We run breeding and survey work for houbara bustards on reserves round the Gulf, and we build our own field kit. Wild males won't let a person or a vehicle get near. I want a life-size robotic hen on wheels that one operator can drive up to them by radio from a hide, filming as she goes. When a male mounts her, she has to collect his semen. She must move like a hen: sit with her tail down by the ground, raise it by at least 25 degrees, look round at least 60 degrees each way, and nod at least 15 degrees up and down. She also has to turn where she stands, to offer him her back.

A male weighs up to 2 kg and treads for a few seconds while she sits, anywhere from the shoulders back. He may peck too, so allow 5 N at the tip of the beak. The ground is flat, firm sand and fine gravel, with air up to 45 °C, full sun and blowing dust. She should do 0.15 m/s and run 1.5 hours on a charge at an average of 13 W, from an 11.1 V lithium pack, which is what our chargers suit. Sitting with her head up, she has to fit a crate slot 500 mm long, 500 mm high and 180 mm wide. Keep her under 2 kg, because the operator walks in with her. Whatever touches the sample must come out by hand without tools and stand boiling water.

We need about ten a year. It's a middle-priced tool: cost counts, but a hen that scares the males is worth nothing. Our small prototype workshop will make them. There is no money for production tooling, and one technician does the assembly and the painting.

# The design

**What the male does to her**

The drive is easy; the male is the hard load. He puts 20 N anywhere from the shoulders to the rump. On the rump, about 100 mm behind the rear axle, he makes 20 × 0.10 = 2.0 N m of tipping moment. Her own weight, about 16 N at no more than 58 mm ahead of that axle, gives back 0.9 N m at best. She would fall over backwards, so I let the tail be the prop. Sitting, its tip hangs about 1.4 mm above the floor, and a fraction of a degree of yield puts it down.

On the shoulders he sits about 52 mm ahead of the pitch axis and asks 20 × 0.052 = 1.04 N m of whatever holds her up.

**The base**

She must turn where she stands. Steered front wheels can't do that. Two driven wheels and a castor can, but an 80 mm castor needs a swing circle wider than 80 mm on the centre line, where it runs into the battery. I take four driven wheels, paired by side, on a 116 mm wheelbase.

Skidding costs torque. With 3.9 N on each wheel, friction of 0.8, half the wheelbase of 58 mm and half the track of 69 mm, each wheel needs 0.8 × 3.9 × 58/69 × 0.04 = 0.10 N m. A plastic TT gear motor is rated at 0.06 and stalls at 0.25. That is acceptable for a turn of a few seconds, not for spinning all day.

At 45 rpm an 80 mm wheel gives 0.19 m/s unloaded. A 60 mm wheel would give 0.14, and would lower the chassis by 10 mm when the battery tray has only 9 mm under it.

The tub, lid and battery tray are printed in ASA, which bears the 70 °C that I expect of black faces in the sun. Left black, they would get up to 15 degrees hotter than the 55 °C at which the controller stops driving to spare the pack, so the technician paints them sand on the outside, like her back. The motors drop in from above, and tongues on the lid close the axle slots over them. Felt rings seal the hubs. A 25 mm fan blows through the tub, with foam at both ends.

**Raising the tail**

A screw actuator would hold the male without current. On a 40 mm arm, 30 degrees needs a stroke of 2 × 40 × sin 15° = 21 mm, and the actuator's body comes on top of that. There are 35 mm between deck and axis. A dual-shaft servo, 20 × 40 × 40 mm, fits there and turns the bird directly, with a disc on each side.

I estimate the moving bird at 0.7 kg, with her centre 10 mm ahead of the axis and 90 mm above it. Bowed 30 degrees, the lever is 10 cos 30° + 90 sin 30° = 54 mm, and the torque is 0.7 × 9.81 × 0.054 = 0.37 N m. The servo is rated at 0.67 and stalls at 2.

It stands in a U-shaped post of 2 mm aluminium sheet and carries a U-shaped bracket of the same sheet. Laser and brake suit ten a year, and neither piece creeps in the heat. Two prongs on the post's right cheek stop the bracket 4 degrees beyond each end of the range.

**The skin**

The visible skin is sintered PA12, mostly 1.8 mm thick. Moulds are out at this volume. Split left and right, she would show a seam along the back to a male standing over it. I split her like a box instead: back, wings and tail are one lid that overlaps the belly, so the joint hides under the wings. That lid is 415 mm long, more than a common bench filament printer takes, and PLA would soften in this sun. Raised feathers are part of the skin; the technician paints the rest.

The belly is the chassis of the bird. It takes the bracket, tray, fan, breast camera, microphone and neck. Three screws from below hold the back, two of them hidden in the leg stubs. A taped patch on the right of the breast covers a service window.

**Neck and head**

A micro servo spans 32 mm over its ears, and the neck is 26 mm across at the top, so the pan servo can't sit up there. It goes under the neck's root and turns a hollow aluminium spindle in two 10 × 15 × 4 bearings, 109 mm apart. A second micro servo lies across the skull for the nod.

The beak's tip lies 62 mm above the upper bearing and 89 mm ahead of it, so a 5 N peck has a lever of 108 mm, or 124 at worst, with her head tilted up 24 degrees to its stop. The 10 mm journal with its 6 mm bore then sees 620 N mm / 85 mm³ = 7.3 MPa, which is nothing to 6061-T6 that yields at about 275. Holding torque is another matter: 5 × 0.089 = 0.45 N m against a stall of 0.18 in either servo. Anything over 2 N across the beak's tip pushes the head round or makes it nod, at worst to its printed stops.

The head's two leads run down the spindle. The camera's small plug is 5 × 2.8 mm, 5.7 across its corners, and passes the 6 mm bore.

**The sample**

A stainless tube of 12 mm with a silicone liner sits in a socket under the tail. A squeezed O-ring holds it until a hand pulls with about 10 N, an estimate to be tested. A bayonet would lock harder, but would give sand and residue a slot to sit in.

**Power and leads**

The pack is 11.1 V and 2.2 Ah, or 24.4 Wh. Using 80 % of it at 13 W gives 1.5 hours, with nothing spare. One converter gives 6 V at 10 A for the drives, which draw 8.3 A with everything stalled. A second, in the bird, gives 5 V for the computer, cameras, microphone and a 40 mm fan. The main switch cuts everything but the charge socket. A six-pole harness rises through a grommet behind the post and folds between its cheeks, where the pitch bends it least. A loop under the grommet lets the lid lift with its leads plugged in.

**Putting her together**

The base comes first, then the lid with post and servo, then the battery from below and the wheels. The neck is built with its head and screwed to the belly; the bracket follows, then the back. Last, the bird drops over the servo. Its idler disc slides in by 1.3 mm, so the bracket passes both discs without squeezing the bearings. For service, four screws free the battery tray and three free the back.

**Check against the brief**

- Crate slot of 500 × 500 × 180 mm: met. She is 447 mm long, 440 high and 162 wide over the wheel covers, sitting with her head up. Bowed, she is about 585 mm long.
- Under 2 kg: met on paper. My budget is 1.4 kg; adding up the pieces comes nearer 1.6. To be weighed.
- Tail 25°, look 60°, nod 15°: met, with 30, 70 and 20.
- Turning on the spot: met by calculation, above the motors' rated torque while it lasts; firm sand to be tested.
- 0.15 m/s: met by calculation. The motors slow from 0.19 to 0.15 m/s at 0.25 × (1 − 0.15/0.19) = 0.05 N m, a drag of 1.3 N on a wheel that carries 3.9; firm sand to be tested.
- 2 kg male on the sitting bird: met on the rump, through the tail. Halfway to its tip he bends it by 20 × 242 / 4 = 1210 N mm; the upper half of the shell alone has about 1000 mm³, so 1.2 MPa against some 45 for PA12. On the shoulders the servo holds him and her own 0.07 N m at 1.11 of its 2 N m stall torque, but above its rating, so only for seconds. There is no clutch. If he climbs on her shoulders while she bows, he overpowers the servo and can tip her forward, so the operator must sit her down first. She needs a skid ahead of the front wheels to catch her; its reach and height have to be worked out, and it may cost ground clearance.
- 5 N peck: missed as a steady push, to be tested as a brief one. The spindle holds, but the head gives way above 2 N across the beak, and its stops and the servos' gears are unproven and must be worked out for 0.45 N m. A steady 5 N from the side would tip her over, with 5 × 0.40 = 2.0 N m against 16 × 0.08 = 1.3; how long a peck she can take without tipping has to be worked out. Even 2 kg on a stance of 180 mm resists only 19.6 × 0.09 = 1.8 N m, so I ask the buyer: is it enough if she withstands brief pecks?
- 1.5 hours at 13 W from 11.1 V: not shown, even in mild weather. 24.4 × 0.8 / 13 = 1.50 hours has nothing spare for an ageing pack; to be tested, and without a margin she needs a larger pack and cradle. On the hottest days it may be missed, because the controller stops driving when the pack reaches 55 °C, only 10 degrees above the air. The base's sand paint keeps off some of the sun's heat, but how much is not known: the pack's temperature must be measured over a full run in the sun at 45 °C.
- Heat and dust: materials chosen for it, seals to be tested.
- Flat ground: met on firm sand. Fine gravel, up to 6.3 mm, leaves 2.7 mm for the wheels to sink, to be tested; 9 mm of clearance forgives no larger stones, and she must raise her tail before driving.
- Collecting semen: missed so far. The tube opens downward, under a tail that lies close to the floor when she sits, so he may not reach it and the sample may run out. It must open upward, where his vent comes down on her tail, with a wider mouth and a soft rim; size, place and angle have to be tested with males, and the sample checked for dust.
- Sample parts out by hand, boilable: met by the tube under her tail, whose steel and silicone stand well over 100 °C, still to be shown for the one that opens upward.
- No production tooling: met; the liner needs only a small turned mould. Whether one technician can build and paint ten a year must be timed on the first.
- Filming and driving by radio: two cameras and the computer's radio are on board; range to be tested.
- Middle price: not costed; parts, prints and hours must be priced before release.
- Life-size, and not scaring the males: not shown. Her size must be compared with a live hen's, and her looks and the noise of gears and fans tried on males.

Without power the pitch has no brake. When she sits, gear drag has to hold 0.7 × 9.81 × 0.010 = 0.07 N m, which must be measured; from a bow she sinks on to the front stop.

The model that follows still has the old tube and no skid. Both must be put right before her release.

design.py (build123d, millimetres) builds the pieces and their assembly, and ends with product, the parts list, where each made piece names the folder of its shop programs. Its other words: bodies: what moves as one, the first standing still; joins: how the copies of a body hold; joints: a tree, each at 0 in the pose drawn; stops: copies that meet at the end of a range; rolls: how it runs on the floor; cables: drawn only; order: each copy with the way it comes from, and how far; show: about six seconds of the product at work; along: threaded on before the wire is fixed; carries: the load of its use; yearly: how many are made in a year; spec: the ratings, loads, sizes and flows of such a product; aside: pushed off its place meanwhile; drives: what moves each axis; tools: tool points with their payload. Part 1 of 3:

FILE: design.py
"""Wheeled houbara bustard decoy: a printed bird that pitches on a skid-steered base, with a head that pans and tilts."""

import math
from bisect import bisect
from functools import cache
from itertools import accumulate

from build123d import *


CUT, KEEP = Mode.SUBTRACT, Mode.INTERSECT
SIDES = (-1, 1)  # right, left
PLAY = 0.3  # between printed pieces
INSERT_D, INSERT_L, M3_CLEAR, M3_HEAD, BOSS_D = 4, 4, 3.4, 6.4, 9  # M3 screws in heat-set inserts
INSERT_SINK = 0.25  # below a round face
SMALL_PILOT, SMALL_CLEAR = 1.85, 2.5  # 2.2 mm thread-forming screws
DOWEL_D, DOWEL_L = 3, 6  # ISO 2338

# Wheels
WHEEL_D, TYRE_W, WHEELBASE = 80, 22, 116
OVER_WHEELS = 160
RIBS, RIB_GAP, RIB_DEPTH, RIB_FOOT_D, SHOULDER_R = 40, 2.6, 2.4, 64, 3.5
RIM_D, RIM_FLANGE_D = 50, 53
RIM_WALL, TYRE_WALL, SPOKES, HUB_D = 1.6, 2, 6, 11
COVER_D, COVER_T = 66, 1.2
FELT_D, FELT_BORE, FELT_T = 22, HUB_D - 1.4, 1.5  # the hub squeezes the ring by 11 %
AXLE_HOLE = HUB_D + 2
AXLE_Z = WHEEL_D / 2

# Chassis
TUB_L, TUB_W, TUB_R, TUB_WALL, FLOOR_T = 177, 110, 7, 2.5, 2.4
BAY_Z, TUB_Z, LID_Z, DECK_Z, LID_T, LID_EDGE = 9, 25, 53, 59, 3, 2
BAY_L, BAY_W, BAY_WALL = 134, 94, 1.6
STEP_H = 1.6  # the rebate that locates the lid
LID_SCREWS = [(x * 82, y * 48.5) for x in SIDES for y in SIDES]
BAY_SCREWS = [(x * 54, y * 26) for x in SIDES for y in SIDES]
BAY_SEAT_Z, LID_SEAT_Z = 21, 57
BATTERY, PAD_T, STRAP_W, STRAP_T = (105, 34, 24), 1.5, 16, 1  # 3S 2200 mAh pack
BATTERY_Z = BAY_Z + FLOOR_T + PAD_T
CRADLE, PAD, PAD_R = (BATTERY[0] + 2, BATTERY[1] + 1), (BATTERY[0], BATTERY[1] - 1), 3
SWELL, LEAD_ROOM, CRADLE_LIP = 2, 10, 4  # room over the strapped pack, and ahead of the end that its leads leave
BOARD, BOARD_AT, BOARD_PITCH = (76, 54, 1.6), (10, 0, 42.8), (66, 46)
HOOD_Z, HOOD_T = BATTERY_Z + BATTERY[2] + STRAP_T + SWELL, 1  # keeps the board's pins off the pack
SOCKETS = {"6 V": -12, "battery": 9, "harness": 3, "pitch": -13}  # y of the board's edge sockets
MOTOR_SOCKET, SMALL_SOCKET = (10, 20), (-16.5, 21.5)  # from the middle of the tub; the small ones take fan and thermistor
BRIDGE, BRIDGE_AT, HEADER, BRIDGE_ROWS, BRIDGE_POLES = (20.3, 12.7, 1.6), (-4, 10), 2.54, 4, 8  # DRV8833 carrier, one for each side, on the board's 0.1 inch grid
BRIDGE_PINS = [((k - (BRIDGE_POLES - 1) / 2) * HEADER, y * BRIDGE_ROWS * HEADER / 2) for y in SIDES for k in range(BRIDGE_POLES)]
BOARD_HOLES = [(x * BOARD_PITCH[0] / 2, y * BOARD_PITCH[1] / 2) for x in SIDES for y in SIDES]
CONVERTER, CONVERTER_HOLES, CONVERTER_AT = (43, 19, 1.6), [(-18.5, 6), (18.5, -6)], (71.5, 0, 32)
SWITCH_Y, SWITCH_CUT, FUSE_Y, FUSE_D, PANEL_Z = -27, (19.4, 13), 25, 12, 39
CHARGE_AT, CHARGE_D, CHARGE_FLATS, CHARGE_L, CHARGE_NUT_H = (TUB_L / 2, 30, 42), 12, 11, 14, 4.3  # DC panel socket 5.5 x 2.5
GROMMET_X, GROMMET_HOLE, GROMMET_BORE, GROMMET_D, GROMMET_LIP = -58, 12, 8, 16, 2
TIE_BORE, TIE_W, TIE_HEAD = 7.6, 2.5, (3.6, 5, 4.7)
XT30_AT, XT30, LEAD_HOLE_X = (4, 28, TUB_Z), (15.2, 5.2), -14.5  # XT30(2+2) battery plug under the tub

# Cooling: one fan blows through the tub from the rear, another through the bird from below. Both draw through foam
TUB_FAN, BIRD_FAN, FAN_T, FAN_STRUT_T = (25, 20, 2.8, 22.6, 14), (40, 32, 3.5, 37.4, 21), 10, 2  # side, hole pitch, holes, bore, hub
SLOT_W, SLOT_PITCH, TUB_SLOTS, TUB_SLOT_L, BIRD_SLOTS, OUTLET_SLOT_L = 2.8, 5, 5, 21, 6, 22
FILTER_T, FILTER_R, PLENUM, WELL_WALL = 3, 1, 2, 1.6
TUB_FAN_AT = (TUB_WALL + FILTER_T + PLENUM + FAN_T - TUB_L / 2, 0, TUB_Z + FLOOR_T + TUB_FAN[0] / 2)
BIRD_FAN_AT, FAN_PILOT, OUTLET_X = (40, 0, 34), 2.4, -75
FILTER_D, FILTER_Z, FILTER_LEDGE = BIRD_FAN[3] - 0.4, 26, 2

# TT gear motor
TT_W, TT_T, TT_SHAFT, TT_FLAT, TT_OUT, TT_HOLES = 22.5, 18.8, 5.4, 3.7, 9, [(-20.5, -8.75), (-20.5, 8.75)]
TT_TAB, TT_HOOK, TT_SEAT = (-48, 8.2), -16, TT_T + TUB_WALL - 0.8
TT_PEG, TT_PEG_D, NUT_FLATS, NUT_H, NUT_BACK = -11, 4, 5.5, 4, 1.2
TT_Y = TUB_W / 2 - TUB_WALL - TT_T
TYRE_IN = OVER_WHEELS / 2 - TYRE_W - TT_Y  # tyre's inner face along the motor's shaft

# Pitch joint: discs with four M2.5 on a 14 mm circle
PITCH_AT, BODY_SLOPE, PITCH_RANGE = (-29, 0, 94), 27, 30
SERVO_W, SERVO_UP, SERVO_DOWN, SERVO_ACROSS = 20, 10, 30, 40
SERVO_BOSS, SERVO_PLAY = (12, 1.6), 0.2
DISC_D, DISC_T, DISC_PCD, DISC_TURN, DISC_Y = 20, 3, 14, -10, 26.5
DISC_PILOT, IDLER_FLOAT = (5.8, 0.5), 1.3  # the idler slides on its pin, so that the bracket never squeezes the servo's bearings
CASE_SCREWS, M2_CLEAR, M25_CLEAR = [(7.5, -11), (7.5, -25)], 2.4, 2.9
SHEET_T, BEND_R = 2, 2
POST_X, POST_WAIST, POST_SHOULDER, POST_HEEL, POST_CORNER = (-19, 14), (-12, -7), -9, -22, 0.8
POST_DROP, POST_INSIDE, POST_SEAT_R = PITCH_AT[2] - DECK_Z, SERVO_ACROSS + SERVO_PLAY, (SERVO_BOSS[0] + SERVO_PLAY) / 2
POST_SCREWS = [(sum(POST_X) / 2 + x * 12, y * 12) for x in SIDES for y in SIDES]  # 24 mm square
BRACKET_W, BRACKET_H, BRACKET_EYE = 25, 27, 6
# The servo's bosses lie in a throat in each cheek of the post. The driven side has two prongs, on which the bracket's web lands 4 degrees past each end of the range
PITCH_STOPS, PRONGS_X = (PITCH_RANGE + 4, -4), ((POST_X[1], 9), (-18.5, -23))
PRONG_TIPS = [[(x, (BRACKET_H - SHEET_T - x * math.sin(a)) / math.cos(a)) for x in tip] for tip, a in zip(PRONGS_X, (math.radians(stop - BODY_SLOPE) for stop in PITCH_STOPS))]
POST_TOPS = [[*PRONG_TIPS[0], (POST_SEAT_R, 0), (-POST_SEAT_R, 0), *PRONG_TIPS[1], POST_WAIST], [(POST_X[1], 0), (POST_SEAT_R, 0), (-POST_SEAT_R, 0), (POST_SHOULDER, 0)]]  # right, left
BRACKET_PILOT, BRACKET_SCREWS = 8, [(x * 7.5, y * 16) for x in SIDES for y in SIDES]
DISC_HOLES = [(DISC_PCD / 2 * math.cos(a), DISC_PCD / 2 * math.sin(a)) for a in (math.radians(DISC_TURN + 90 * k) for k in range(4))]

# Bird, about the pitch axis: x along the bracket's seat, z square to it
WALL = 1.8
RIM_Z, THROAT_X = 52, 104  # the belly is open above the one and behind the other
BELLY_JOINT, FLANGE_W, FLANGE_T, RIB_T = -55, 8, 4, 2  # glued flange and the back's ribs
BACK_SCREWS = [(50, -34.4), (50, 34.4), (-96, 0)]  # two of them up through the leg stubs
LEG_SCREW_L, TAIL_SCREW_L = 50, 10  # the long ones bring their heads within a hexagon key's short arm
LEG_AT, LEG_END, LEG_D, LEG_ROOT_D, LEG_H = (51, 29), -5, 24, 32, 36
PATCH, PATCH_T, PATCH_LEDGE = [(55, 35), (66, 11), (132, 38), (126, 49), (100, 47), (60, 42)], 1.2, 3
HARNESS_AT, XH_SOCKET, XH_PLUG, XH_GRIP = (-19, 0, 26), (5.8, 17.4, 14), (4.1, 15.7, 5), 3  # JST XH, six poles
PATCH_PULL, WINDOW_Y = (0.2, -0.1, -1), -24.5  # the patch slides out from under the wing this way
BACKING_Y = -18  # the thicker wall behind the patch ends here
NAIL_AT, NAIL_R, NAIL_DEPTH = (95, 222), 6, 2.2  # x and angle round the belly of the notch at its lower edge
PRONG_ROOM, BUNDLE_AT = (17, -POST_INSIDE / 2 - SHEET_T - 1.5, 1.5 - POST_INSIDE / 2), (50, -12, 84)
MIC_AT, MIC_D, SLEEVE_D, SLEEVE_H = (100, 10, 24), 9.7, 16, 8
SLEEVE_OD, SLEEVE_BORE = SLEEVE_D + 1.2, MIC_D - 1.1  # squeezed by 27 %
LENS_AT, LENS_D = (147, 0, 44), 8
CAMERA_BACK, CAMERA_HOLES = 17, [(y * 10.5, z) for y in SIDES for z in (0, -12.5)]  # camera board, 21 x 12.5
TUBE_AT, TUBE_LEAN, TUBE_D = (-150, 0, 1), 12, 12  # the mouth
TUBE_BORE, TUBE_L, TUBE_SHOWS, TUBE_CHAMFER, SOCKET_D = 10, 44, 25, 0.3, 18
LINER_L, LINER_WALL, LINER_FLANGE, LINER_DRAFT = 42, 1, 1, 0.4
LINER_FLANGE_R, LINER_ROOT_R = TUBE_D / 2 - 0.4, TUBE_BORE / 2 + 0.1  # its root grips the tube and its flange passes the O-ring
LINER_MOUTH_R = LINER_ROOT_R - LINER_DRAFT - LINER_WALL
LINER_PROFILE = [(0, LINER_FLANGE), (LINER_FLANGE_R - 0.05, LINER_FLANGE), (LINER_FLANGE_R, 0), (LINER_ROOT_R, 0), (LINER_ROOT_R - LINER_DRAFT, -LINER_L),
                 (LINER_MOUTH_R, -LINER_L), (LINER_MOUTH_R - LINER_DRAFT, -LINER_WALL), (0, -LINER_WALL)]
SADDLE_X, SADDLE_W = (-180, -131), 26
O_RING_Z, O_RING_CORD, O_GROOVE_D, O_GROOVE_W = 31, 2, 15.4, 2.7  # a 12 x 2 ring, squeezed by 15 %, holds the tube until a hand pulls with about 10 N
TRAY_T, TRAY_SCREWS = 2.4, [(x, y * w) for x, w in ((-14, 24), (72, 20)) for y in SIDES]
TRAY_OUTLINE = [(-76, 23), (-52, 23), (-47, 31.5), (-19, 31.5), (-12, 29), (90, 29)]
STANDOFF_Z = RIM_Z + TRAY_T + 4
COMPUTER, COMPUTER_X, COMPUTER_HOLES = (85, 56, 1.4), 46, [(x, y * 24.5) for x in (39, -19) for y in SIDES]  # Raspberry Pi, 58 x 49
GPIO, GPIO_AT = (20 * HEADER, 5, 8.5), (10, -24.5)  # its header of 2 x 20 pins
PWM_BOARD, PWM_X, PWM_HOLES = (25, 62, 1.6), -33, [(x * 9.5, y * 28) for x in SIDES for y in SIDES]
USB_AT = [(-COMPUTER[0] / 2 - 2.5, 19, z) for z in (5, 13)]
BIRD_CONVERTER_X = -64
TRAY_STUDS = [(COMPUTER_X + x, y) for x, y in COMPUTER_HOLES] + [(PWM_X + x, y) for x, y in PWM_HOLES] + [(BIRD_CONVERTER_X - y, x) for x, y in CONVERTER_HOLES]

# Neck, about its root: z along the pan axis
NECK_AT, NECK_LEAN, NECK_L, PAN_RANGE = (143, 0, 102), 39, 133, 70
NECK_COVER_X, NECK_COVER_Z = -3, 75
NECK_BORE, NECK_FOOT, BULKHEAD_Z, COVER_SCREW_Z, COVER_SEAT = 20.8, 8, 96, 102, 13.4
BEARING_BORE, BEARING_D, BEARING_W, UPPER_BEARING_Z = 10, 15, 4, 109  # 6700
BEARING_SEAT, BEARING_FLOAT = BEARING_D - 0.06, 0.6  # the lower ring has room to shift when the neck grows in the sun
SPINDLE_D, SPINDLE_BORE, SPINDLE_Z, SPINDLE_FLAT, FLAT_L = 11, 6, (-9, 130), 4.6, (8, 14)
JOURNAL_D, SPINDLE_CHAMFER = BEARING_BORE + 0.01, 0.3
COLLAR_OD, COLLAR_NOSE, SET_SCREW_Z = 19, 12, (-5, 122)  # coupler and yoke on the spindle
SPIGOT_X, SPIGOT_D, SPIGOT_BORE, SPIGOT_H, SPIGOT_SEAT = -5, 42, 42.5, 9, 24.5
MOUNT_SCREWS, RADIAL_SCREWS = [(SPIGOT_X, y * 15.5) for y in SIDES], (125, -125)
PAN_SERVO_Z, STOP_MARGIN, STOP_LUG, MOUNT_W = -34, 5, 20, 18
SH_SOCKET, SH_PLUG, SH_GRIP = (6.4, 4, 7), (5, 2.8, 3.5), 1.5  # JST SH, four poles: the head camera's plug passes the spindle's bore
SH_AT = (-7, (MOUNT_W + SH_SOCKET[1]) / 2, -28.5)

# Micro servo, about its output on the underside of its ears
MICRO_X, MICRO_W, MICRO_UP, MICRO_DOWN, EAR_T, EAR_HOLES = (-16.7, 6.1), 12.2, 6.8, 15.9, 2.5, (-19.2, 8.6)
HORN_TOP, HORN_T, HORN_REACH, HORN_HUB, HORN_ARM = 15, 1.5, 12, 7.2, 4.4

# Head, about the top of the neck
TILT_Z, TILT_RANGE, TILT_SERVO_Y = 30, 20, -2.9
HEAD_WALL, STEM_D, CRADLE_T = 1.6, 13, 6
PIVOT_Y, ARM_T, TRUNNION_D, TRUNNION_L = 13.4, 3, 5, 3
YOKE_FLANGE_X, YOKE_FLANGE_Z = -18, (1, 4.5)
HEEL_X, HEEL_SLOPE = -12, 18  # the flange's heel is the chin's stop, 4 degrees past the range
CRADLE_CHAMFER, CRADLE_LEAD_IN = 2, 0.5  # the first clears the chin's lip
CHIN_Z, CHIN_SLOPE = 14.5, 12.5
CHIN_SLOT, CHIN_LIP = (-19, 17.5, 19.6), 1.2
BEAD_L, BEAD_W, BEAD_Z = 14, 1.2, (1.4, 2.6)  # the skull halves close over a bead on each side of the chin
EYE_AT, EYE_D, EYE_H, EYE_TURN = (27, 17.8, 40.5), 9, 3.2, 18
HEAD_SCREWS, HEAD_SEAT_Y = [(-19.5, 39), (5, 52), (44, 40.5)], 4.5
TENON_X, TENON_W, TENON_Z = 39, 5, (37, 44)
SPY_AT, SPY, SPY_LENS, SPY_FLARE, SPY_RISE = (32, 0, 48.5), (6, 8, 8), (5, 4), 20, 22  # the camera looks out over the beak, and reaches the horizon at every pitch
HEAD_ROOM_X = (-24, 35.5)
GAPE = ((44, 36), (88, 39.6))

PITCH = Pos(PITCH_AT)
BODY = PITCH * Rot(0, -BODY_SLOPE, 0)
ON_NECK = Pos(NECK_AT) * Rot(0, NECK_LEAN, 0)
ON_LENS = Pos(LENS_AT) * Rot(0, BODY_SLOPE, 0)
ON_TUBE = Pos(TUBE_AT) * Rot(0, -TUBE_LEAN, 0)
ON_CHIN = Pos(0, 0, CHIN_Z) * Rot(0, CHIN_SLOPE, 0)
ON_SPY = Pos(SPY_AT) * Rot(0, -SPY_RISE, 0) * Location(Plane.YZ)
NECK = BODY * ON_NECK
HEAD = NECK * Pos(0, 0, NECK_L)
TILT_SERVO = Location(Plane((0, TILT_SERVO_Y, TILT_Z), (-1, 0, 0), (0, -1, 0)))
MOTORS = [Location(Plane((x * WHEELBASE / 2, y * TT_Y, AXLE_Z), (x, 0, 0), (0, y, 0))) for x in (1, -1) for y in SIDES]
FLIP = Rot(180, 0, 0)


def upright(rows):
    """Sections square to x, given as (x, bottom, top, ...)."""
    return tuple((x, low, x, high, *rest) for x, low, high, *rest in rows)


def level(rows, at=Location()):
    """Sections square to z, given as (z, front, rear, ...)."""
    ends = [[(at * Pos(x, 0, row[0])).position for x in row[1:3]] for row in rows]
    return tuple((a.X, a.Z, b.X, b.Z, *row[3:]) for (a, b), row in zip(ends, rows))


# A section: belly-side point (x, z), back-side point (x, z), half width, fullness of each half (2 is an ellipse), place of the widest line. Widths
MANTLE = upright([
    (-257, 27, 30, 9, 2.2, 2.2, 0.45), (-252, 25, 32, 14, 2.4, 2.2, 0.4), (-240, 24, 37, 19, 2.8, 2.1, 0.33), (-215, 26, 48, 24, 3.2, 2.1, 0.27),
    (-187, 29, 59, 28, 3.4, 2.1, 0.25), (-160, 33, 71, 32, 3.4, 2.1, 0.25), (-132, 39, 82, 36, 3.4, 2.1, 0.25), (-106, 45, 90, 40, 3.4, 2.1, 0.25),
    (-80, 46, 98, 45, 3.6, 2.1, 0.24), (-50, 44, 111, 51, 3.8, 2.1, 0.23), (-20, 42, 124, 57, 4, 2.1, 0.22), (8, 39, 133, 61, 4, 2.1, 0.22),
    (35, 36, 138, 64, 4, 2.15, 0.23), (60, 34, 142, 65, 3.8, 2.2, 0.25), (90, 38, 144, 64, 3.4, 2.3, 0.28), (112, 43, 143, 61, 3.1, 2.4, 0.31),
    (127, 48, 139, 57, 2.9, 2.4, 0.35), (139, 54, 132, 51, 2.7, 2.4, 0.39), (148, 61, 121, 42, 2.6, 2.4, 0.42), (154, 70, 107, 30, 2.5, 2.4, 0.44),
    (158, 80, 94, 14, 2.4, 2.4, 0.46)])
NECK_ROWS = [
    (0, 26, -31, 25, 2.2, 2.2, 0.5), (12, 22, -25, 22, 2.2, 2.2, 0.5), (24, 19, -22, 19, 2.1, 2.1, 0.5), (40, 17, -20, 17, 2.1, 2.1, 0.5),
    (58, 16, -17, 15, 2.1, 2.1, 0.5), (78, 15, -15, 14, 2.1, 2.1, 0.5), (104, 15, -15, 14, 2.1, 2.1, 0.5), (124, 13, -14, 13, 2, 2, 0.5), (NECK_L, 13, -13, 13, 2, 2, 0.5)]
TRUNK = upright([
    (-130, 34, 62, 13, 2.4, 2.2, 0.4), (-112, 28, 66, 21, 2.6, 2.2, 0.5), (-85, 25, 70, 28, 2.6, 2.2, 0.5), (-55, 29, 74, 33, 2.6, 2.2, 0.4),
    (-20, 26, 78, 39, 2.6, 2.2, 0.36), (10, 23, 80, 43, 2.6, 2.2, 0.36)]) + (
    (40, 15, 34, 82, 45, 2.5, 2.2, 0.4), (68, 6, 52, 84, 46, 2.3, 2.2, 0.42), (95, 11, 68, 87, 45, 2.2, 2.2, 0.42), (123, 22, 82, 92, 42, 2.2, 2.2, 0.42),
    (141, 38, 93, 99, 37, 2.2, 2.2, 0.45), (153, 60, 105, 109, 31, 2.2, 2.2, 0.48)) + level(NECK_ROWS[:3], ON_NECK)
SKULL = upright([
    (-28, 27, 37, 5, 2, 2, 0.5), (-26, 18, 43, 11, 2.1, 2, 0.55), (-20, 12, 51, 16, 2.3, 2.1, 0.52), (-9, 9, 58, 21, 2.4, 2.2, 0.48),
    (4, 8, 62, 22, 2.4, 2.2, 0.46), (14, 6, 63, 22, 2.3, 2.2, 0.5), (24, 8, 62, 20, 2.1, 2.2, 0.52), (35, 18, 58, 16, 2, 2.1, 0.52),
    (45, 27, 52, 11, 2, 2, 0.47), (56, 34, 47, 7, 2, 2, 0.42)])
BEAK = upright([(56, 34, 46, 6, 2.2, 2, 0.4), (70, 36, 45, 5, 2.2, 2, 0.4), (82, 38, 44, 3, 2.2, 2, 0.4), (89, 39, 41, 1, 2, 2, 0.5)])
BODY_STEP, NECK_STEP, HEAD_STEP = 18, 14, 7

# Rows of raised feathers: first x, last x, count, degrees below the widest line, length, width, degrees that the tip droops and that it lifts
WING_FEATHERS = [(-226, -114, 8, 22, 22, 6, 8, 9), (-96, 120, 13, 18, 26, 10, 10, 6), (-88, 112, 12, 0, 26, 11, 8, 8)]
SHOULDER_FEATHERS = [(66, 130, 5, -12, 20, 10, 14, 9), (106, 136, 3, -24, 16, 9, 18, 9)]
RUMP_FEATHERS = [(-190, -82, 7, -14, 22, 9, 8, 10), (-182, -110, 5, -42, 22, 9, 4, 10), (-172, -100, 5, -72, 22, 8, 0, 11)]
UNDERTAIL_FEATHERS = [(-114, -66, 5, 14, 16, 7, 20, 9), (-119, -65, 6, 42, 16, 7, 14, 18), (-115, -69, 5, 62, 16, 6, 6, 24)]
BELLY_FEATHERS = [(-45, -21, 3, 34, 14, 6, 16, 14), (32, 32, 1, 60, 14, 6, 0, 22)]  # on the flank, and the tuft behind each leg
RUFF_FEATHERS, COVER_FEATHERS = [(38, 56, 2, -66, 16, 6, 0, 9)], [(86, 86, 1, -62, 16, 6, 0, 8)]
CHEEK_FEATHERS = [(-6, 7, 2, -6, 22, 8, 0, 3), (-12, -12, 1, 14, 16, 7, 0, 6)]
CROWN_FEATHERS = [(-8, 20, 3, -34, 20, 5, 6, 6), (-10, 6, 2, -66, 20, 5, 0, 6), (51, 51, 1, -60, 9, 4, 0, -10)]  # brow, crest and cere
NAPE_FEATHERS = [(-21, -21, 1, 72, 14, 5, 0, 36), (-20, -20, 1, 46, 14, 5, 10, 30)]
FEATHER_T = 3.6


@cache
def faired(rows, step):
    """Sections at even steps, on curves that pass through the given ones and never overshoot them."""
    gaps = [math.dist(a[:5], b[:5]) for a, b in zip(rows, rows[1:])]
    run = [0, *accumulate(gaps)]
    rates = [[(v - u) / h for u, v in zip(a, b)] for a, b, h in zip(rows, rows[1:], gaps)]
    slopes = [rates[0], *([2 * p * q / (p + q) if p * q > 0 else 0 for p, q in zip(a, b)] for a, b in zip(rates, rates[1:])), rates[-1]]
    out, count = [], round(run[-1] / step)
    for i in range(count + 1):
        k = min(bisect(run, s := run[-1] * i / count) - 1, len(gaps) - 1)
        t, h = (s - run[k]) / gaps[k], gaps[k]
        out.append([(1 + 2 * t) * (1 - t) ** 2 * a + t * (1 - t) ** 2 * h * p + t * t * (3 - 2 * t) * b + t * t * (t - 1) * h * q
                    for a, b, p, q in zip(rows[k], rows[k + 1], slopes[k], slopes[k + 1])])
    return out


def girth(row, turn):
    """The point of a section at an angle from its widest line on the left, over the back."""
    a, b = Vector(row[0], 0, row[1]), Vector(row[2], 0, row[3])
    mid, c, s = a + (b - a) * row[7], math.cos(math.radians(turn)), math.sin(math.radians(turn))
    power, pole = (2 / row[6], b) if s > 0 else (2 / row[5], a)
    return mid + (pole - mid) * round(abs(s), 12) ** power + Vector(0, math.copysign(row[4] * round(abs(c), 12) ** power, c), 0)


def outline(row):
    edges, up = [], Vector(row[2] - row[0], 0, row[3] - row[1]).normalized()
    for way in (1, -1):
        fine = [girth(row, way * k) for k in range(0, 181, 2)]
        run = [0, *accumulate((b - a).length for a, b in zip(fine, fine[1:]))]
        spots = [(bisect(run, s := run[-1] * k / 10) - 1, s) for k in range(1, 10)]
        points = [fine[0], *(fine[i] + (fine[i + 1] - fine[i]) * ((s - run[i]) / (run[i + 1] - run[i])) for i, s in spots), fine[-1]]
        edges.append(Edge.make_spline(points, [up * (w * run[-1] / 10) for w in (way, -way)], parameters=list(range(11)), scale=False))
    return Wire(edges)


def sunk(rows, depth):
    """The sections of the surface that lies depth under the skin."""
    out = []
    for k, row in enumerate(rows):
        before, after = rows[max(k - 1, 0)], rows[min(k + 1, len(rows) - 1)]
        high = math.dist(row[:2], row[2:4])
        ux, uz = (row[2] - row[0]) / high, (row[3] - row[1]) / high
        moves = [(after[i] - before[i], after[i + 1] - before[i + 1]) for i in (0, 2)]
        ahead = [abs(dx * uz - dz * ux) for dx, dz in moves]
        low, top = (depth * min(math.hypot(*m) / d, 4) for m, d in zip(moves, ahead))
        side = depth * min(math.hypot(1, 2 * (after[4] - before[4]) / sum(ahead)), 4)
        if high - low - top > 8 and row[4] - side > 4:
            mid = min(max((row[7] * high - low) / (high - low - top), 0.15), 0.85)
            out.append([row[0] + ux * low, row[1] + uz * low, row[2] - ux * top, row[3] - uz * top, row[4] - side, row[5], row[6], mid])
    return out


@cache
def skin(rows, step, depth=0):
    """The smooth solid through the sections, or the one that lies depth under it."""
    sections = faired(rows, step)
    return Solid.make_loft([outline(row) for row in (sunk(sections, depth) if depth else sections)])


@cache
def trunk_way():
    """The room that belly and throat need when the back is lifted off them."""
    rows = []
    for row in sunk(faired(TRUNK + level(NECK_ROWS[3:5], ON_NECK), BODY_STEP), -2 * PLAY):
        high, more = math.dist(row[:2], row[2:4]), 70
        ux, uz = (row[2] - row[0]) / high, (row[3] - row[1]) / high
        rows.append([row[0] - ux * more - PLAY, row[1] - uz * more, row[2] - PLAY, *row[3:5], 3.5, row[6], (row[7] * high + more) / (high + more)])
    return Solid.make_loft([outline(row) for row in rows])


def on_skin(rows, x, turn, depth=0):
    """The plane that touches a skin of upright sections: its x toward the head, its z outward."""
    fine = faired(rows, 1)
    k = min(range(2, len(fine) - 2), key=lambda i: abs(fine[i][0] - x))
    along = girth(fine[k + 2], turn) - girth(fine[k - 2], turn)
    out = (girth(fine[k], turn + 2) - girth(fine[k], turn - 2)).cross(along).normalized()
    return Plane(girth(fine[k], turn) - out * depth, along, out)


def feather(length, width):
    """A pointed blade along x, lens-shaped in outline and flat."""
    with BuildPart() as blade:
        with BuildSketch():
            with BuildLine():
                ThreePointArc((-length / 2, 0), (0, width / 2), (length / 2, 0))
                ThreePointArc((length / 2, 0), (0, -width / 2), (-length / 2, 0))
            make_face()
            fillet(vertices(), 1)
        extrude(amount=-FEATHER_T)
    return blade.part


def plumage(rows, tracts, sides=SIDES):
    """Feathers that lie like shingles: the root sunk in the skin, the tip standing off it."""
    out = []
    for first, last, count, below, length, width, droop, lift in tracts:
        blade = feather(length, width)
        for x in (first + (last - first) * k / max(count - 1, 1) for k in range(count)):
            out += [Location(on_skin(rows, x, -below if side > 0 else 180 + below, -0.3)) * Rot(0, 0, -side * droop) * Rot(0, lift, 0) * blade for side in sides]
    return out


def block(x, y, z, mode=Mode.ADD):
    """A box between two limits on each axis; a single number is a width about zero."""
    spans = [sorted(v) if isinstance(v, (tuple, list)) else (-v / 2, v / 2) for v in (x, y, z)]
    with Locations(tuple((a + b) / 2 for a, b in spans)):
        Box(*(b - a for a, b in spans), mode=mode)


def rounds(d, z0, z1, at=((0, 0),), mode=Mode.ADD):
    with Locations(*[(x, y, (z0 + z1) / 2) for x, y in at]):
        Cylinder(d / 2, abs(z1 - z0), mode=mode)


def lead_in(d, z, way, at=((0, 0),), size=0.4):
    """A chamfer on the mouth of a hole at z that runs the given way along z."""
    with Locations(*[Pos(x, y, z + way * size / 2) * Rot(0 if way > 0 else 180, 0, 0) for x, y in at]):
        Cone(d / 2 + size, d / 2, size, mode=CUT)


def slab(x, y, z):
    """A plain solid between limits, for trimming."""
    return Solid.make_box(x[1] - x[0], y[1] - y[0], z[1] - z[0], Plane((x[0], y[0], z[0])))


def facing(at, way, x=None):
    """A place whose z points the given way."""
    return Location(Plane(at, x, way) if x else Plane(at, z_dir=way))


def slots(count, length, z0, z1):
    """A row of air slots along x."""
    with GridLocations(SLOT_PITCH, 0, count, 1):
        block(SLOT_W, length, (z0, z1), CUT)


def square(pitch):
    return [(x * pitch / 2, y * pitch / 2) for x in SIDES for y in SIDES]


ALL = (-400, 400)
AXIS_Y = Rot(90, 0, 0)  # x and z become the sketch's axes, and its z points to the right side
END_WALLS = [facing((x * (TUB_L / 2 - TUB_WALL), 0, TUB_FAN_AT[2]), (-x, 0, 0), (0, 1, 0)) for x in SIDES]  # their inner faces
CHARGE_WALL = facing(CHARGE_AT, (1, 0, 0), (0, -1, 0))


# ---------------------------------------------------------------- base

def motor_cradle(motor):
    """A pad under the gearbox, and beside it a pillar that holds both nuts and guides the motor's peg."""
    (x, y, _), floor, back = motor.position, TUB_Z + FLOOR_T, -NUT_H - PLAY - NUT_BACK
    out, side, (nut_x, nut_z) = math.copysign(1, x), math.copysign(1, y), TT_HOLES[1]
    span, peg, guide = (nut_x - 5, TT_PEG + 4.5), x + out * TT_PEG, (TT_PEG_D + PLAY) / 2
    with BuildPart() as cradle:
        block([x + out * end for end in span], (y + side * back, y - side * PLAY), (floor, LID_Z - PLAY))
        block((peg - guide, peg + guide), (y - side * (2 + PLAY), y), (AXLE_Z - guide - PLAY, LID_Z), CUT)
        with BuildSketch(Plane(motor)):
            with Locations(*TT_HOLES):
                RegularPolygon((NUT_FLATS + PLAY) / 2, 6, major_radius=False)
        extrude(amount=back + NUT_BACK, mode=CUT)
        with Locations(motor):
            block(span, 2 * nut_z - NUT_FLATS - 3, (back, back + 2), CUT)  # passes the supply leads
            rounds(M3_CLEAR, back, 0, TT_HOLES, CUT)
            lead_in(NUT_FLATS + PLAY, -PLAY, -1, TT_HOLES)
        block((x - 4, x + 4), (y, side * (TUB_W / 2 - TUB_WALL)), (floor, AXLE_Z - TT_W / 2 - PLAY / 2))
    return cradle.part


def fan_well():
    """From the rear wall inward: the filter, a gap that spreads the air, the fan and its guard. The lid closes it."""
    side, deep = TUB_FAN[0], FILTER_T + PLENUM + FAN_T + PLAY
    with BuildPart() as well:
        block(side + PLAY + 2 * WELL_WALL, side, (0, deep + WELL_WALL))
        block(side - 2, side, (0, deep), CUT)
        block(side + PLAY, side, (0, FILTER_T + PLAY), CUT)
        block(side + PLAY, side, (FILTER_T + PLENUM, deep), CUT)
        block((-side, 0), (-2, side), (deep - 2, deep), CUT)  # for the fan's lead
        slots(TUB_SLOTS, TUB_SLOT_L, deep, deep + WELL_WALL)
    return END_WALLS[0] * well.part


def make_tub():
    with BuildPart() as tub:
        with BuildSketch(Plane.XY.offset(TUB_Z)):
            RectangleRounded(TUB_L, TUB_W, TUB_R)
        extrude(amount=LID_Z - TUB_Z)
        chamfer(faces().sort_by(Axis.Z)[0].edges(), 1)
        with BuildSketch(Plane.XY.offset(LID_Z)):  # rebate for the lid
            RectangleRounded(TUB_L - TUB_WALL - PLAY, TUB_W - TUB_WALL - PLAY, TUB_R - TUB_WALL / 2)
        extrude(amount=STEP_H - 0.2)
        with BuildSketch(Plane.XY.offset(TUB_Z + FLOOR_T)):
            RectangleRounded(TUB_L - 2 * TUB_WALL, TUB_W - 2 * TUB_WALL, TUB_R - TUB_WALL)
        extrude(amount=DECK_Z, mode=CUT)
        rounds(BOSS_D, TUB_Z + 1, LID_Z, LID_SCREWS)
        rounds(BOSS_D - 1, TUB_Z, TUB_Z + 7, BAY_SCREWS)
        posts = [(BOARD_AT[0] + x, y) for x, y in BOARD_HOLES]
        rounds(7, TUB_Z, BOARD_AT[2], posts)
        studs = [(CONVERTER_AT[0] - y, x) for x, y in CONVERTER_HOLES]
        rounds(5.5, TUB_Z, CONVERTER_AT[2], studs)
        window = [size + 2 * (BAY_WALL + PLAY) for size in CRADLE]
        block((BOARD_AT[0] - BOARD[0] / 2, BOARD_AT[0] + BOARD[0] / 2), window[1] + 2 * BAY_WALL, (TUB_Z, HOOD_Z + HOOD_T))  # hood
        block((-window[0] / 2, BATTERY[0] / 2 + LEAD_ROOM), window[1], (TUB_Z, HOOD_Z), CUT)  # the battery rises through the floor
        add([fan_well(), *map(motor_cradle, MOTORS)])
        with Locations(*END_WALLS):
            slots(TUB_SLOTS, TUB_SLOT_L, -TUB_WALL, 0)
        rounds(INSERT_D, LID_Z, LID_Z - 6, LID_SCREWS, CUT)
        rounds(INSERT_D, TUB_Z, TUB_Z + 5.4, BAY_SCREWS, CUT)
        rounds(SMALL_PILOT, BOARD_AT[2], BOARD_AT[2] - 6.5, posts, CUT)
        rounds(SMALL_PILOT, CONVERTER_AT[2], CONVERTER_AT[2] - 5.8, studs, CUT)
        with BuildSketch(Plane.XY.offset(TUB_Z)):  # leads from the battery socket
            with Locations((LEAD_HOLE_X, XT30_AT[1] + 0.4)):
                RectangleRounded(8, 14, 2)
        extrude(amount=FLOOR_T, mode=CUT)
        for motor in MOTORS:
            with Locations(motor):
                rounds(AXLE_HOLE, TT_T - 1, TT_T + 4, mode=CUT)
                rounds(M3_CLEAR, TT_T - 1, TT_T + 4, TT_HOLES, CUT)
                rounds(M3_HEAD, TT_SEAT, TT_T + 4, TT_HOLES, CUT)
        with Locations(*[(x * WHEELBASE / 2, 0, 0) for x in SIDES]):  # the motors drop in from above
            block(AXLE_HOLE, TUB_W + 2, (AXLE_Z, DECK_Z), CUT)
        with Locations(facing((-TUB_L / 2, 0, PANEL_Z), (-1, 0, 0), (0, -1, 0))):
            with Locations((-SWITCH_Y, 0, 0)):
                block(*SWITCH_CUT, (1, -TUB_WALL - 1), CUT)
            rounds(FUSE_D + 0.4, 1, -TUB_WALL - 1, [(-FUSE_Y, 0)], CUT)
        with BuildSketch(Plane(CHARGE_WALL)):
            Circle(CHARGE_D / 2 + 0.2)
            Rectangle(CHARGE_FLATS + PLAY, 2 * CHARGE_D, mode=KEEP)
        extrude(amount=-TUB_WALL, mode=CUT)
    return tub.part


def make_lid():
    under, post = DECK_Z - LID_T, [(PITCH_AT[0] + x, y) for x, y in POST_SCREWS]
    with BuildPart() as lid:
        with BuildSketch(Plane.XY.offset(LID_Z)):
            RectangleRounded(TUB_L, TUB_W, TUB_R)
        extrude(amount=DECK_Z - LID_Z)
        chamfer(faces().sort_by(Axis.Z)[-1].edges(), LID_EDGE)
        with BuildSketch(Plane.XY.offset(LID_Z)):
            RectangleRounded(TUB_L - 2 * TUB_WALL, TUB_W - 2 * TUB_WALL, TUB_R - TUB_WALL)
        extrude(amount=under - LID_Z, mode=CUT)
        with BuildSketch(Plane.XY.offset(LID_Z)):
            RectangleRounded(TUB_L - TUB_WALL + PLAY, TUB_W - TUB_WALL + PLAY, TUB_R - TUB_WALL / 2)
        extrude(amount=STEP_H, mode=CUT)
        rounds(BOSS_D - 2.4, LID_Z, under, LID_SCREWS)
        rounds(BOSS_D, LID_Z + STEP_H, under, LID_SCREWS)
        rounds(BOSS_D, under - 3, under, post)
        for y in SIDES:
            block(TUB_L - 2 * (TUB_WALL + PLAY), (y * 35, y * 37), (under - 3, under))  # ribs that carry the post's load to the walls
        for x in sorted({x for x, _ in post}):
            block((x - 1, x + 1), TUB_W - 2 * (TUB_WALL + PLAY), (under - 3, under))
        block((TUB_WALL + PLAY - TUB_L / 2, TUB_FAN_AT[0]), TUB_FAN[0] + 2 * WELL_WALL, (TUB_FAN_AT[2] + TUB_FAN[0] / 2 + PLAY, under))  # roof of the fan's well
        for motor in MOTORS:  # tongues that close the axle slots
            x, y, _ = motor.position
            block((x - AXLE_HOLE / 2 + PLAY, x + AXLE_HOLE / 2 - PLAY), (math.copysign(TUB_W / 2, y), math.copysign(TUB_W / 2 - TUB_WALL + 0.2, y)), (AXLE_Z + 3.8, LID_Z + STEP_H))
            with Locations(motor):
                rounds(AXLE_HOLE, TT_T - 1, TT_T + 4, mode=CUT)
        rounds(M3_CLEAR, LID_Z, DECK_Z, LID_SCREWS, CUT)
        rounds(M3_HEAD, LID_SEAT_Z, DECK_Z, LID_SCREWS, CUT)
        rounds(INSERT_D, DECK_Z, under - 3, post, CUT)
        rounds(GROMMET_HOLE, DECK_Z, under, [(GROMMET_X, 0)], CUT)
    return lid.part


def make_battery_tray():
    floor = BAY_Z + FLOOR_T
    with BuildPart() as tray:
        with BuildSketch(Plane.XY.offset(BAY_Z)):
            RectangleRounded(BAY_L, BAY_W, TUB_R)
        extrude(amount=TUB_Z - BAY_Z)
        chamfer(faces().sort_by(Axis.Z)[0].edges(), 1.5)
        with BuildSketch(Plane.XY.offset(floor)):
            RectangleRounded(BAY_L - 2 * BAY_WALL, BAY_W - 2 * BAY_WALL, TUB_R - BAY_WALL)
        extrude(amount=TUB_Z, mode=CUT)
        rounds(BOSS_D + 0.6, floor, TUB_Z, BAY_SCREWS)
        block(CRADLE[0] + 2 * BAY_WALL, CRADLE[1] + 2 * BAY_WALL, (floor, TUB_Z + 2))  # cradle, whose rim enters the tub's window
        block(*CRADLE, (floor, DECK_Z), CUT)
        block(STRAP_W + 2, CRADLE[1] + 6, (floor, DECK_Z), CUT)
        block((BATTERY[0] / 2 - 3, BATTERY[0] / 2 + LEAD_ROOM), CRADLE[1] + 4, (floor + CRADLE_LIP, DECK_Z), CUT)  # open at the front, where the pack's leads leave
        block(STRAP_W + 1, BATTERY[1] + 2, (BAY_Z, BAY_Z + STRAP_T), CUT)
        for y in SIDES:
            block(STRAP_W + 1, (y * BATTERY[1] / 2, y * (BATTERY[1] / 2 + 2)), (BAY_Z, floor), CUT)
        rounds(M3_CLEAR, BAY_Z, TUB_Z, BAY_SCREWS, CUT)
        rounds(M3_HEAD, BAY_Z, BAY_SEAT_Z, BAY_SCREWS, CUT)
    return tray.part


def make_hub():
    """About the motor's shaft, from the tyre's inner face."""
    nose, shaft_end = TT_T + 0.8 - TYRE_IN, TT_T + TT_OUT - TYRE_IN
    with BuildPart() as hub:
        rounds(RIM_D, 0, TYRE_W)
        rounds(RIM_FLANGE_D, -1, 0)
        chamfer(faces().sort_by(Axis.Z)[-1].edges(), 0.5)
        rounds(RIM_D - 2 * RIM_WALL, 1, TYRE_W, mode=CUT)
        with PolarLocations(0, SPOKES):
            block((0, RIM_D / 2 - 1), RIM_WALL, (0, 12))
        rounds(HUB_D, nose, 12)
        with PolarLocations(17, SPOKES, 180 / SPOKES):
            rounds(8, -1, 1, mode=CUT)
        with BuildSketch(Plane.XY.offset(nose)):  # TT shaft, 5.4 with flats 3.7 apart
            Circle(TT_SHAFT / 2 + 0.1)
            Rectangle(TT_FLAT + 0.2, HUB_D, mode=KEEP)
        extrude(amount=shaft_end - nose, mode=CUT)
        lead_in(TT_SHAFT - 0.8, nose, 1, size=0.9)
        rounds(SMALL_CLEAR, shaft_end, 12, mode=CUT)
        rounds(5.4, shaft_end + 2, 12, mode=CUT)
    return hub.part


def make_tyre():
    with BuildPart() as tyre:
        with BuildSketch(Plane.XZ):
            with Locations((RIM_D / 2, 0)):
                Rectangle((WHEEL_D - RIM_D) / 2, TYRE_W, align=Align.MIN)
            fillet(vertices().group_by(Axis.X)[-1], SHOULDER_R)
            with Locations((RIM_D / 2, TYRE_WALL + 1.2)):  # hollow between the beads
                Rectangle((WHEEL_D - RIM_D) / 2 - RIB_DEPTH - TYRE_WALL, TYRE_W - 2 * TYRE_WALL - 2.4, align=Align.MIN, mode=CUT)
        revolve(axis=Axis.Z)
        with BuildSketch(Plane.XZ.offset(-RIB_GAP / 2), mode=Mode.PRIVATE) as groove:  # across the tread and down both shoulders
            root, foot = WHEEL_D / 2 - RIB_DEPTH, RIB_FOOT_D / 2
            Polygon((foot, -1), (WHEEL_D, -1), (WHEEL_D, TYRE_W + 1), (foot, TYRE_W + 1), (foot + 1, TYRE_W - 1.2), (root - 1.5, TYRE_W - 1.6), (root, TYRE_W - 3.2),
                    (root, 3.2), (root - 1.5, 1.6), (foot + 1, 1.2), align=None)
        cutter = extrude(Plane.XZ.offset(-RIB_GAP / 2) * groove.sketch_local, amount=RIB_GAP, dir=(0, -1, 0), mode=Mode.PRIVATE)
        with PolarLocations(0, RIBS, 180 / RIBS):
            add(cutter, mode=CUT)
    return tyre.part


def make_wheel_cover():
    with BuildPart() as cover:
        rounds(COVER_D, 0, COVER_T)
        chamfer(faces().sort_by(Axis.Z)[-1].edges(), 0.5)
        rounds(RIM_D - 2 * RIM_WALL - 0.4, -6, 0)  # spigot that centres it in the rim
        chamfer(faces().sort_by(Axis.Z)[0].edges(), 0.4)
        rounds(RIM_D - 2 * RIM_WALL - 3.2, -6, 0, mode=CUT)
    return cover.part


def make_felt_washer():
    with BuildPart() as washer:
        rounds(FELT_D, 0, FELT_T)
        rounds(FELT_BORE, 0, FELT_T, mode=CUT)
    return washer.part


def make_battery_pad():
    with BuildPart() as pad:
        with BuildSketch():
            RectangleRounded(*PAD, PAD_R)
        extrude(amount=PAD_T)
    return pad.part


def make_tub_filter():
    with BuildPart() as pad:
        with BuildSketch():
            RectangleRounded(TUB_FAN[0], TUB_FAN[0], FILTER_R)
        extrude(amount=FILTER_T)
    return pad.part


def make_drive_board():
    with BuildPart() as board:
        block(BOARD[0], BOARD[1], (0, BOARD[2]))
        rounds(2.7, 0, BOARD[2], BOARD_HOLES, CUT)
        with Locations(*[(BRIDGE_AT[0], side * BRIDGE_AT[1]) for side in SIDES]):
            rounds(1, 0, BOARD[2], BRIDGE_PINS, CUT)
    return board.part


def channel(width, height):
    """The section of a bent U that stands on z = 0, drawn across y."""
    with BuildSketch(Plane.YZ) as section:
        with Locations((0, height)):
            RectangleRounded(width + 2 * SHEET_T, 2 * height, BEND_R + SHEET_T)
            RectangleRounded(width, 2 * (height - SHEET_T), BEND_R, mode=CUT)
        Rectangle(2 * width, height, align=(Align.CENTER, Align.MIN), mode=KEEP)
    return section.sketch


def make_post():
    """About the pitch axis."""
    with BuildPart() as post:
        for side, top in zip(SIDES, POST_TOPS):
            with BuildSketch(Plane.XZ):
                Polygon((POST_X[1], -POST_DROP), *top, (POST_X[0], POST_HEEL), (POST_X[0], -POST_DROP), align=None)
                fillet([corner for corner in vertices() if corner.Y > POST_WAIST[1] + 1 and abs(corner.X) > POST_SEAT_R + 1], POST_CORNER)
                Circle(POST_SEAT_R, mode=CUT)
                with Locations(*CASE_SCREWS):
                    Circle(M2_CLEAR / 2, mode=CUT)
            extrude(amount=SERVO_ACROSS, dir=(0, side, 0))
        extrude(Pos(-POST_DROP, 0, -POST_DROP) * channel(POST_INSIDE, POST_DROP + BRACKET_H), amount=2 * POST_DROP, dir=(1, 0, 0), mode=KEEP)
        rounds(M3_CLEAR, -POST_DROP, SHEET_T - POST_DROP, POST_SCREWS, CUT)
    return post.part


def make_bracket():
    """About the pitch axis."""
    with BuildPart() as bracket:
        extrude(Pos(0, 0, BRACKET_H) * FLIP * channel(2 * DISC_Y, BRACKET_H + BRACKET_W), amount=BRACKET_W, both=True)
        with BuildSketch(Plane.XZ):
            Circle(BRACKET_W / 2)
            Rectangle(BRACKET_W, BRACKET_H, align=(Align.CENTER, Align.MIN))
            Circle(BRACKET_EYE / 2, mode=CUT)
            with Locations(*DISC_HOLES):
                Circle(M25_CLEAR / 2, mode=CUT)
        extrude(amount=2 * DISC_Y, both=True, mode=KEEP)
        rounds(M3_CLEAR, BRACKET_H - SHEET_T, BRACKET_H, BRACKET_SCREWS, CUT)
        rounds(BRACKET_PILOT, BRACKET_H - SHEET_T, BRACKET_H, mode=CUT)
    return bracket.part


# ---------------------------------------------------------------- bird

BELLY_DOWELS = [facing((BELLY_JOINT, *tuple(on_skin(TRUNK, BELLY_JOINT, turn, FLANGE_W / 2 + 0.3).origin)[1:]), (1, 0, 0)) for turn in (-25, 205)]


def dowel_holes():
    with Locations(*BELLY_DOWELS):
        rounds(DOWEL_D + PLAY, -FLANGE_T - 1, FLANGE_T + 1, mode=CUT)


def ribbed_room(rows, places, thick):
    """The hollow of a shell, with a ring rib at each place."""
    room = skin(rows, BODY_STEP, WALL)
    for x in places:
        room -= slab((x - thick / 2, x + thick / 2), ALL, ALL) - skin(rows, BODY_STEP, FLANGE_W)
    return room


def make_back():
    """Back, folded wings and tail, open underneath for the belly."""
    core, half = skin(MANTLE, BODY_STEP, WALL / 2), BOSS_D / 2
    with BuildPart() as shell:
        add(skin(MANTLE, BODY_STEP))
        add(plumage(MANTLE, WING_FEATHERS + SHOULDER_FEATHERS + RUMP_FEATHERS))
        add(ribbed_room(MANTLE, {x for x, _ in BACK_SCREWS}, RIB_T), mode=CUT)
        add(trunk_way(), mode=CUT)
        for x, y in BACK_SCREWS:  # two lugs and a cross bar stand on the belly's pillars
            reach = sorted((y - math.copysign(half, y), 3 * y)) if y else ALL
            add(slab((x - half, x + half), reach, (RIM_Z + 0.4, RIM_Z + 8)) & core)
        rounds(BOSS_D - 1, RIM_Z, RIM_Z + 1, BACK_SCREWS)
        rounds(INSERT_D, RIM_Z, RIM_Z + 6, BACK_SCREWS, CUT)
        with Locations(ON_TUBE):
            rounds(SOCKET_D + 0.4, 0, TUBE_L, mode=CUT)
    with BuildPart() as back:  # sloping as on the robot, which is how it fits the powder bed
        add(shell.part, rotation=(0, -BODY_SLOPE, 0))
    return back.part


def patch_prism(grown):
    with BuildPart() as prism:
        with BuildSketch(Plane.XZ):
            Polygon(*PATCH, align=None)
            offset(amount=grown, kind=Kind.INTERSECTION)
        extrude(amount=70, dir=(0, -1, 0))
    return prism.part


def nail_notch(grown=0):
    return Location(on_skin(TRUNK, *NAIL_AT, NAIL_DEPTH - NAIL_R)) * Rot(0, 90, 0) * Solid.make_sphere(NAIL_R + grown)


def pillar(d, at, top):
    return Solid.make_cylinder(d / 2, top + 20, Plane((*at, -20)))

@cache
def trunk_room():
    """The belly's hollow, less the seats and pillars that grow from its wall."""
    room = ribbed_room(TRUNK, (BELLY_JOINT,), 2 * FLANGE_T)
    room -= slab((ALL[0], TRUNK[0][0] + WALL), ALL, ALL)
    room -= slab((-BRACKET_W / 2 - 2, BRACKET_W / 2 + 2), (-31, 31), (0, BRACKET_H + 7))
    room -= slab((0, PRONG_ROOM[0] + 2), (PRONG_ROOM[1] - 2, PRONG_ROOM[2] + 2), (0, BRACKET_H))
    room -= Pos(HARNESS_AT) * slab((-XH_SOCKET[0] / 2 - 2, XH_SOCKET[0]), (-XH_SOCKET[1] / 2 - 2, XH_SOCKET[1] / 2 + 2), (-2, 8))
    room -= (patch_prism(2) & slab(ALL, (ALL[0], BACKING_Y), ALL)) - skin(TRUNK, BODY_STEP, PATCH_T + WALL)
    room -= nail_notch(WALL)
    room -= ON_NECK * slab((-60, 60), (-60, 60), (-SPIGOT_H, 60))
    room -= pillar(SLEEVE_D + 3.6, MIC_AT[:2], MIC_AT[2] + SLEEVE_H)
    for at in BACK_SCREWS:
        room -= pillar(BOSS_D + 0.6, at, RIM_Z + 1)
    for at in TRAY_SCREWS:
        room -= pillar(BOSS_D - 1, at, RIM_Z + 1)
    for y, z in CAMERA_HOLES:
        room -= ON_LENS * Solid.make_cylinder(2.5, 30, Plane((-CAMERA_BACK, y, z), z_dir=(1, 0, 0)))
    return room


def fan_chimney():
    """It rises from the belly's wall to the fan, with a ledge for the filter."""
    (_, pitch, _, bore, _), top = BIRD_FAN, BIRD_FAN_AT[2]
    with BuildPart() as chimney:
        with Locations(BIRD_FAN_AT[:2]):
            rounds(bore + 2 * WALL, 0, top)
            rounds(7, 0, top, square(pitch))
            rounds(bore, 0, FILTER_Z - WALL, mode=CUT)
            rounds(bore - 2 * FILTER_LEDGE, 0, top, mode=CUT)
            rounds(bore, FILTER_Z, top, mode=CUT)
            rounds(FAN_PILOT, top - 7.5, top, square(pitch), CUT)
        add(skin(TRUNK, BODY_STEP, WALL / 2), mode=KEEP)
    return chimney.part


def patch_ramps():
    """The way that the patch's rear and lower edges take when it is slid out."""
    recess = (patch_prism(-PLAY / 2) & skin(TRUNK, BODY_STEP, -1)) - skin(TRUNK, BODY_STEP, PATCH_T - 0.1)
    walls = [face for face in recess.faces().filter_by(GeomType.PLANE) if face.normal_at().dot(Vector(PATCH_PULL)) > 0.1]
    return [Solid.extrude(wall, Vector(PATCH_PULL) * 9) for wall in walls]


def back_screw_holes(at, length):
    rounds(M3_CLEAR, LEG_END, RIM_Z, at, CUT)
    rounds(M3_HEAD, LEG_END, RIM_Z + INSERT_L - length, at, CUT)


def leg_stub():
    with BuildPart() as stub:
        Cone(LEG_D / 2, LEG_ROOT_D / 2, LEG_H, align=(Align.CENTER, Align.CENTER, Align.MIN))
        fillet(faces().sort_by(Axis.Z)[0].edges(), 3)
    return stub.part


def make_belly():
    legs = [(LEG_AT[0], y * LEG_AT[1]) for y in SIDES]
    with BuildPart() as belly:
        add(skin(TRUNK, BODY_STEP))
        add(plumage(TRUNK, BELLY_FEATHERS))
        with Locations(*[(*at, LEG_END) for at in legs]):
            add(leg_stub())
        add(trunk_room(), mode=CUT)
        with BuildSketch():  # air inlet
            with Locations(BIRD_FAN_AT[:2]):
                with GridLocations(SLOT_PITCH, 0, BIRD_SLOTS, 1):
                    Rectangle(SLOT_W, BIRD_FAN[0])
                Circle(BIRD_FAN[3] / 2 - 1, mode=KEEP)
        extrude(amount=FILTER_Z, mode=CUT)
        add(fan_chimney())
        block((ALL[0], BELLY_JOINT), 200, ALL, CUT)
        block((ALL[0], THROAT_X), 200, (RIM_Z, ALL[1]), CUT)
        add(patch_prism(0) - skin(TRUNK, BODY_STEP, PATCH_T), mode=CUT)  # ledge for the patch
        add((patch_prism(-PATCH_LEDGE) & slab(ALL, (ALL[0], WINDOW_Y), ALL)) - skin(TRUNK, BODY_STEP, FLANGE_W), mode=CUT)  # service window
        for ramp in patch_ramps():
            add(ramp, mode=CUT)
        add(nail_notch(), mode=CUT)
        block(BRACKET_W + 2 * PLAY, 2 * (DISC_Y + SHEET_T + PLAY), (0, BRACKET_H), CUT)
        block((0, PRONG_ROOM[0]), PRONG_ROOM[1:], (0, BRACKET_H - SHEET_T), CUT)  # for the post's front prong
        rounds(BRACKET_PILOT - PLAY, BRACKET_H - SHEET_T, BRACKET_H)
        rounds(INSERT_D, BRACKET_H, BRACKET_H + 5.4, BRACKET_SCREWS, CUT)
        with Locations(HARNESS_AT):
            block(XH_SOCKET[0] + PLAY, XH_SOCKET[1] + PLAY, (-XH_GRIP, XH_SOCKET[2]), CUT)
        rounds(INSERT_D, RIM_Z, RIM_Z - 6, TRAY_SCREWS, CUT)
        back_screw_holes(BACK_SCREWS[:2], LEG_SCREW_L)
        rounds(SLEEVE_D, MIC_AT[2], RIM_Z, [MIC_AT[:2]], CUT)
        rounds(2, 0, MIC_AT[2], [MIC_AT[:2]], CUT)
        with Locations(ON_LENS * facing((0, 0, 0), (1, 0, 0), (0, 1, 0))):
            rounds(LENS_D + 2 * PLAY, -9, 1, mode=CUT)
            rounds(SMALL_PILOT, -CAMERA_BACK, 6.2 - CAMERA_BACK, CAMERA_HOLES, CUT)
        with Locations(ON_NECK):
            block(120, 120, (0, 60), CUT)
            rounds(SPIGOT_BORE, -SPIGOT_H - 1, 0, [(SPIGOT_X, 0)], CUT)
            lead_in(SPIGOT_BORE, 0, -1, [(SPIGOT_X, 0)], 0.5)
        with Locations(*[ON_NECK * at for at in radial_screws(SPIGOT_SEAT)]):
            rounds(M3_CLEAR, -6, 0, mode=CUT)
            rounds(M3_HEAD, 0, 6, mode=CUT)
        dowel_holes()
    return belly.part


def make_undertail():
    with BuildPart() as undertail:
        add(skin(TRUNK, BODY_STEP) & slab((ALL[0], BELLY_JOINT), ALL, (0, RIM_Z)))
        add(plumage(TRUNK, UNDERTAIL_FEATHERS))
        add(trunk_room(), mode=CUT)
        back_screw_holes(BACK_SCREWS[2:], TAIL_SCREW_L)
        with Locations((OUTLET_X, 0)):  # air outlet
            slots(BIRD_SLOTS, OUTLET_SLOT_L, 0, RIM_Z - 12)
        dowel_holes()
    return undertail.part


def make_breast_patch():
    with BuildPart() as patch:
        add(patch_prism(-PLAY) & skin(TRUNK, BODY_STEP))
        add(skin(TRUNK, BODY_STEP, PATCH_T), mode=CUT)
    return patch.part


def make_tube_socket():
    """About the pitch axis: a saddle under the tail, and the barrel that takes the tube."""
    (x0, x1), top = SADDLE_X, TUBE_L + LINER_FLANGE
    with BuildPart() as socket:
        with BuildSketch(Plane.XZ):
            Polygon((x0, 28.5), (-158, 26), (-146, 28), (x1, 33), (x1, 45), (x0, 38), align=None)
        extrude(amount=SADDLE_W / 2, both=True)
        with BuildSketch():
            with Locations(((x0 + x1) / 2, 0)):
                RectangleRounded(x1 - x0, SADDLE_W, SADDLE_W / 2 - 3)
        extrude(amount=RIM_Z, mode=KEEP)
        add(skin(MANTLE, BODY_STEP), mode=CUT)
        with Locations(ON_TUBE):
            rounds(SOCKET_D, TUBE_SHOWS, top + 2)
            rounds(TUBE_D + PLAY, 0, top, mode=CUT)
            rounds(3, top, top + 2, mode=CUT)
            lead_in(TUBE_D + PLAY, TUBE_SHOWS, 1, size=0.6)
            rounds(O_GROOVE_D, O_RING_Z - O_GROOVE_W / 2, O_RING_Z + O_GROOVE_W / 2, mode=CUT)
    return socket.part


def make_tail_tube():
    with BuildPart() as tube:
        rounds(TUBE_D, 0, TUBE_L)
        rounds(TUBE_BORE, 0, TUBE_L, mode=CUT)
        chamfer(edges().filter_by(GeomType.CIRCLE), TUBE_CHAMFER)
    return tube.part


def make_liner():
    """A thimble whose flange lies behind the tube."""
    with BuildPart() as liner:
        with BuildSketch(Plane.XZ):
            Polygon(*LINER_PROFILE, align=None)
        revolve(axis=Axis.Z)
    return liner.part


def make_tray():
    with BuildPart() as tray:
        with BuildSketch(Plane.XY.offset(RIM_Z)):
            Polygon(*[(x, -y) for x, y in TRAY_OUTLINE], *TRAY_OUTLINE[::-1], align=None)
            fillet(vertices(), 3)
            with Locations((BIRD_FAN_AT[0] + 3, 0)):  # the fan blows on the computer
                RectangleRounded(46, 38, 5, mode=CUT)
            with Locations((-10, 0)):  # harness
                RectangleRounded(18, 26, 4, mode=CUT)
        extrude(amount=TRAY_T)
        rounds(5.5, RIM_Z, STANDOFF_Z, TRAY_STUDS)
        rounds(SMALL_PILOT, RIM_Z, STANDOFF_Z, TRAY_STUDS, CUT)
        rounds(M3_CLEAR, RIM_Z, STANDOFF_Z, TRAY_SCREWS, CUT)
    return tray.part


def make_vent_filter():
    with BuildPart() as pad:
        rounds(FILTER_D, 0, FILTER_T)
    return pad.part


def make_microphone_sleeve():
    with BuildPart() as sleeve:
        rounds(SLEEVE_OD, 0, SLEEVE_H)
        rounds(SLEEVE_BORE, 0, SLEEVE_H, mode=CUT)
    return sleeve.part


# ---------------------------------------------------------------- neck

def radial_screws(radius):
    """Places round the neck's spigot, their z outward."""
    return [Pos(SPIGOT_X, 0, -SPIGOT_H / 2) * Rot(0, 0, turn) * facing((radius, 0, 0), (1, 0, 0)) for turn in RADIAL_SCREWS]


def rearward(radius, z):
    return facing((-radius, 0, z), (-1, 0, 0))
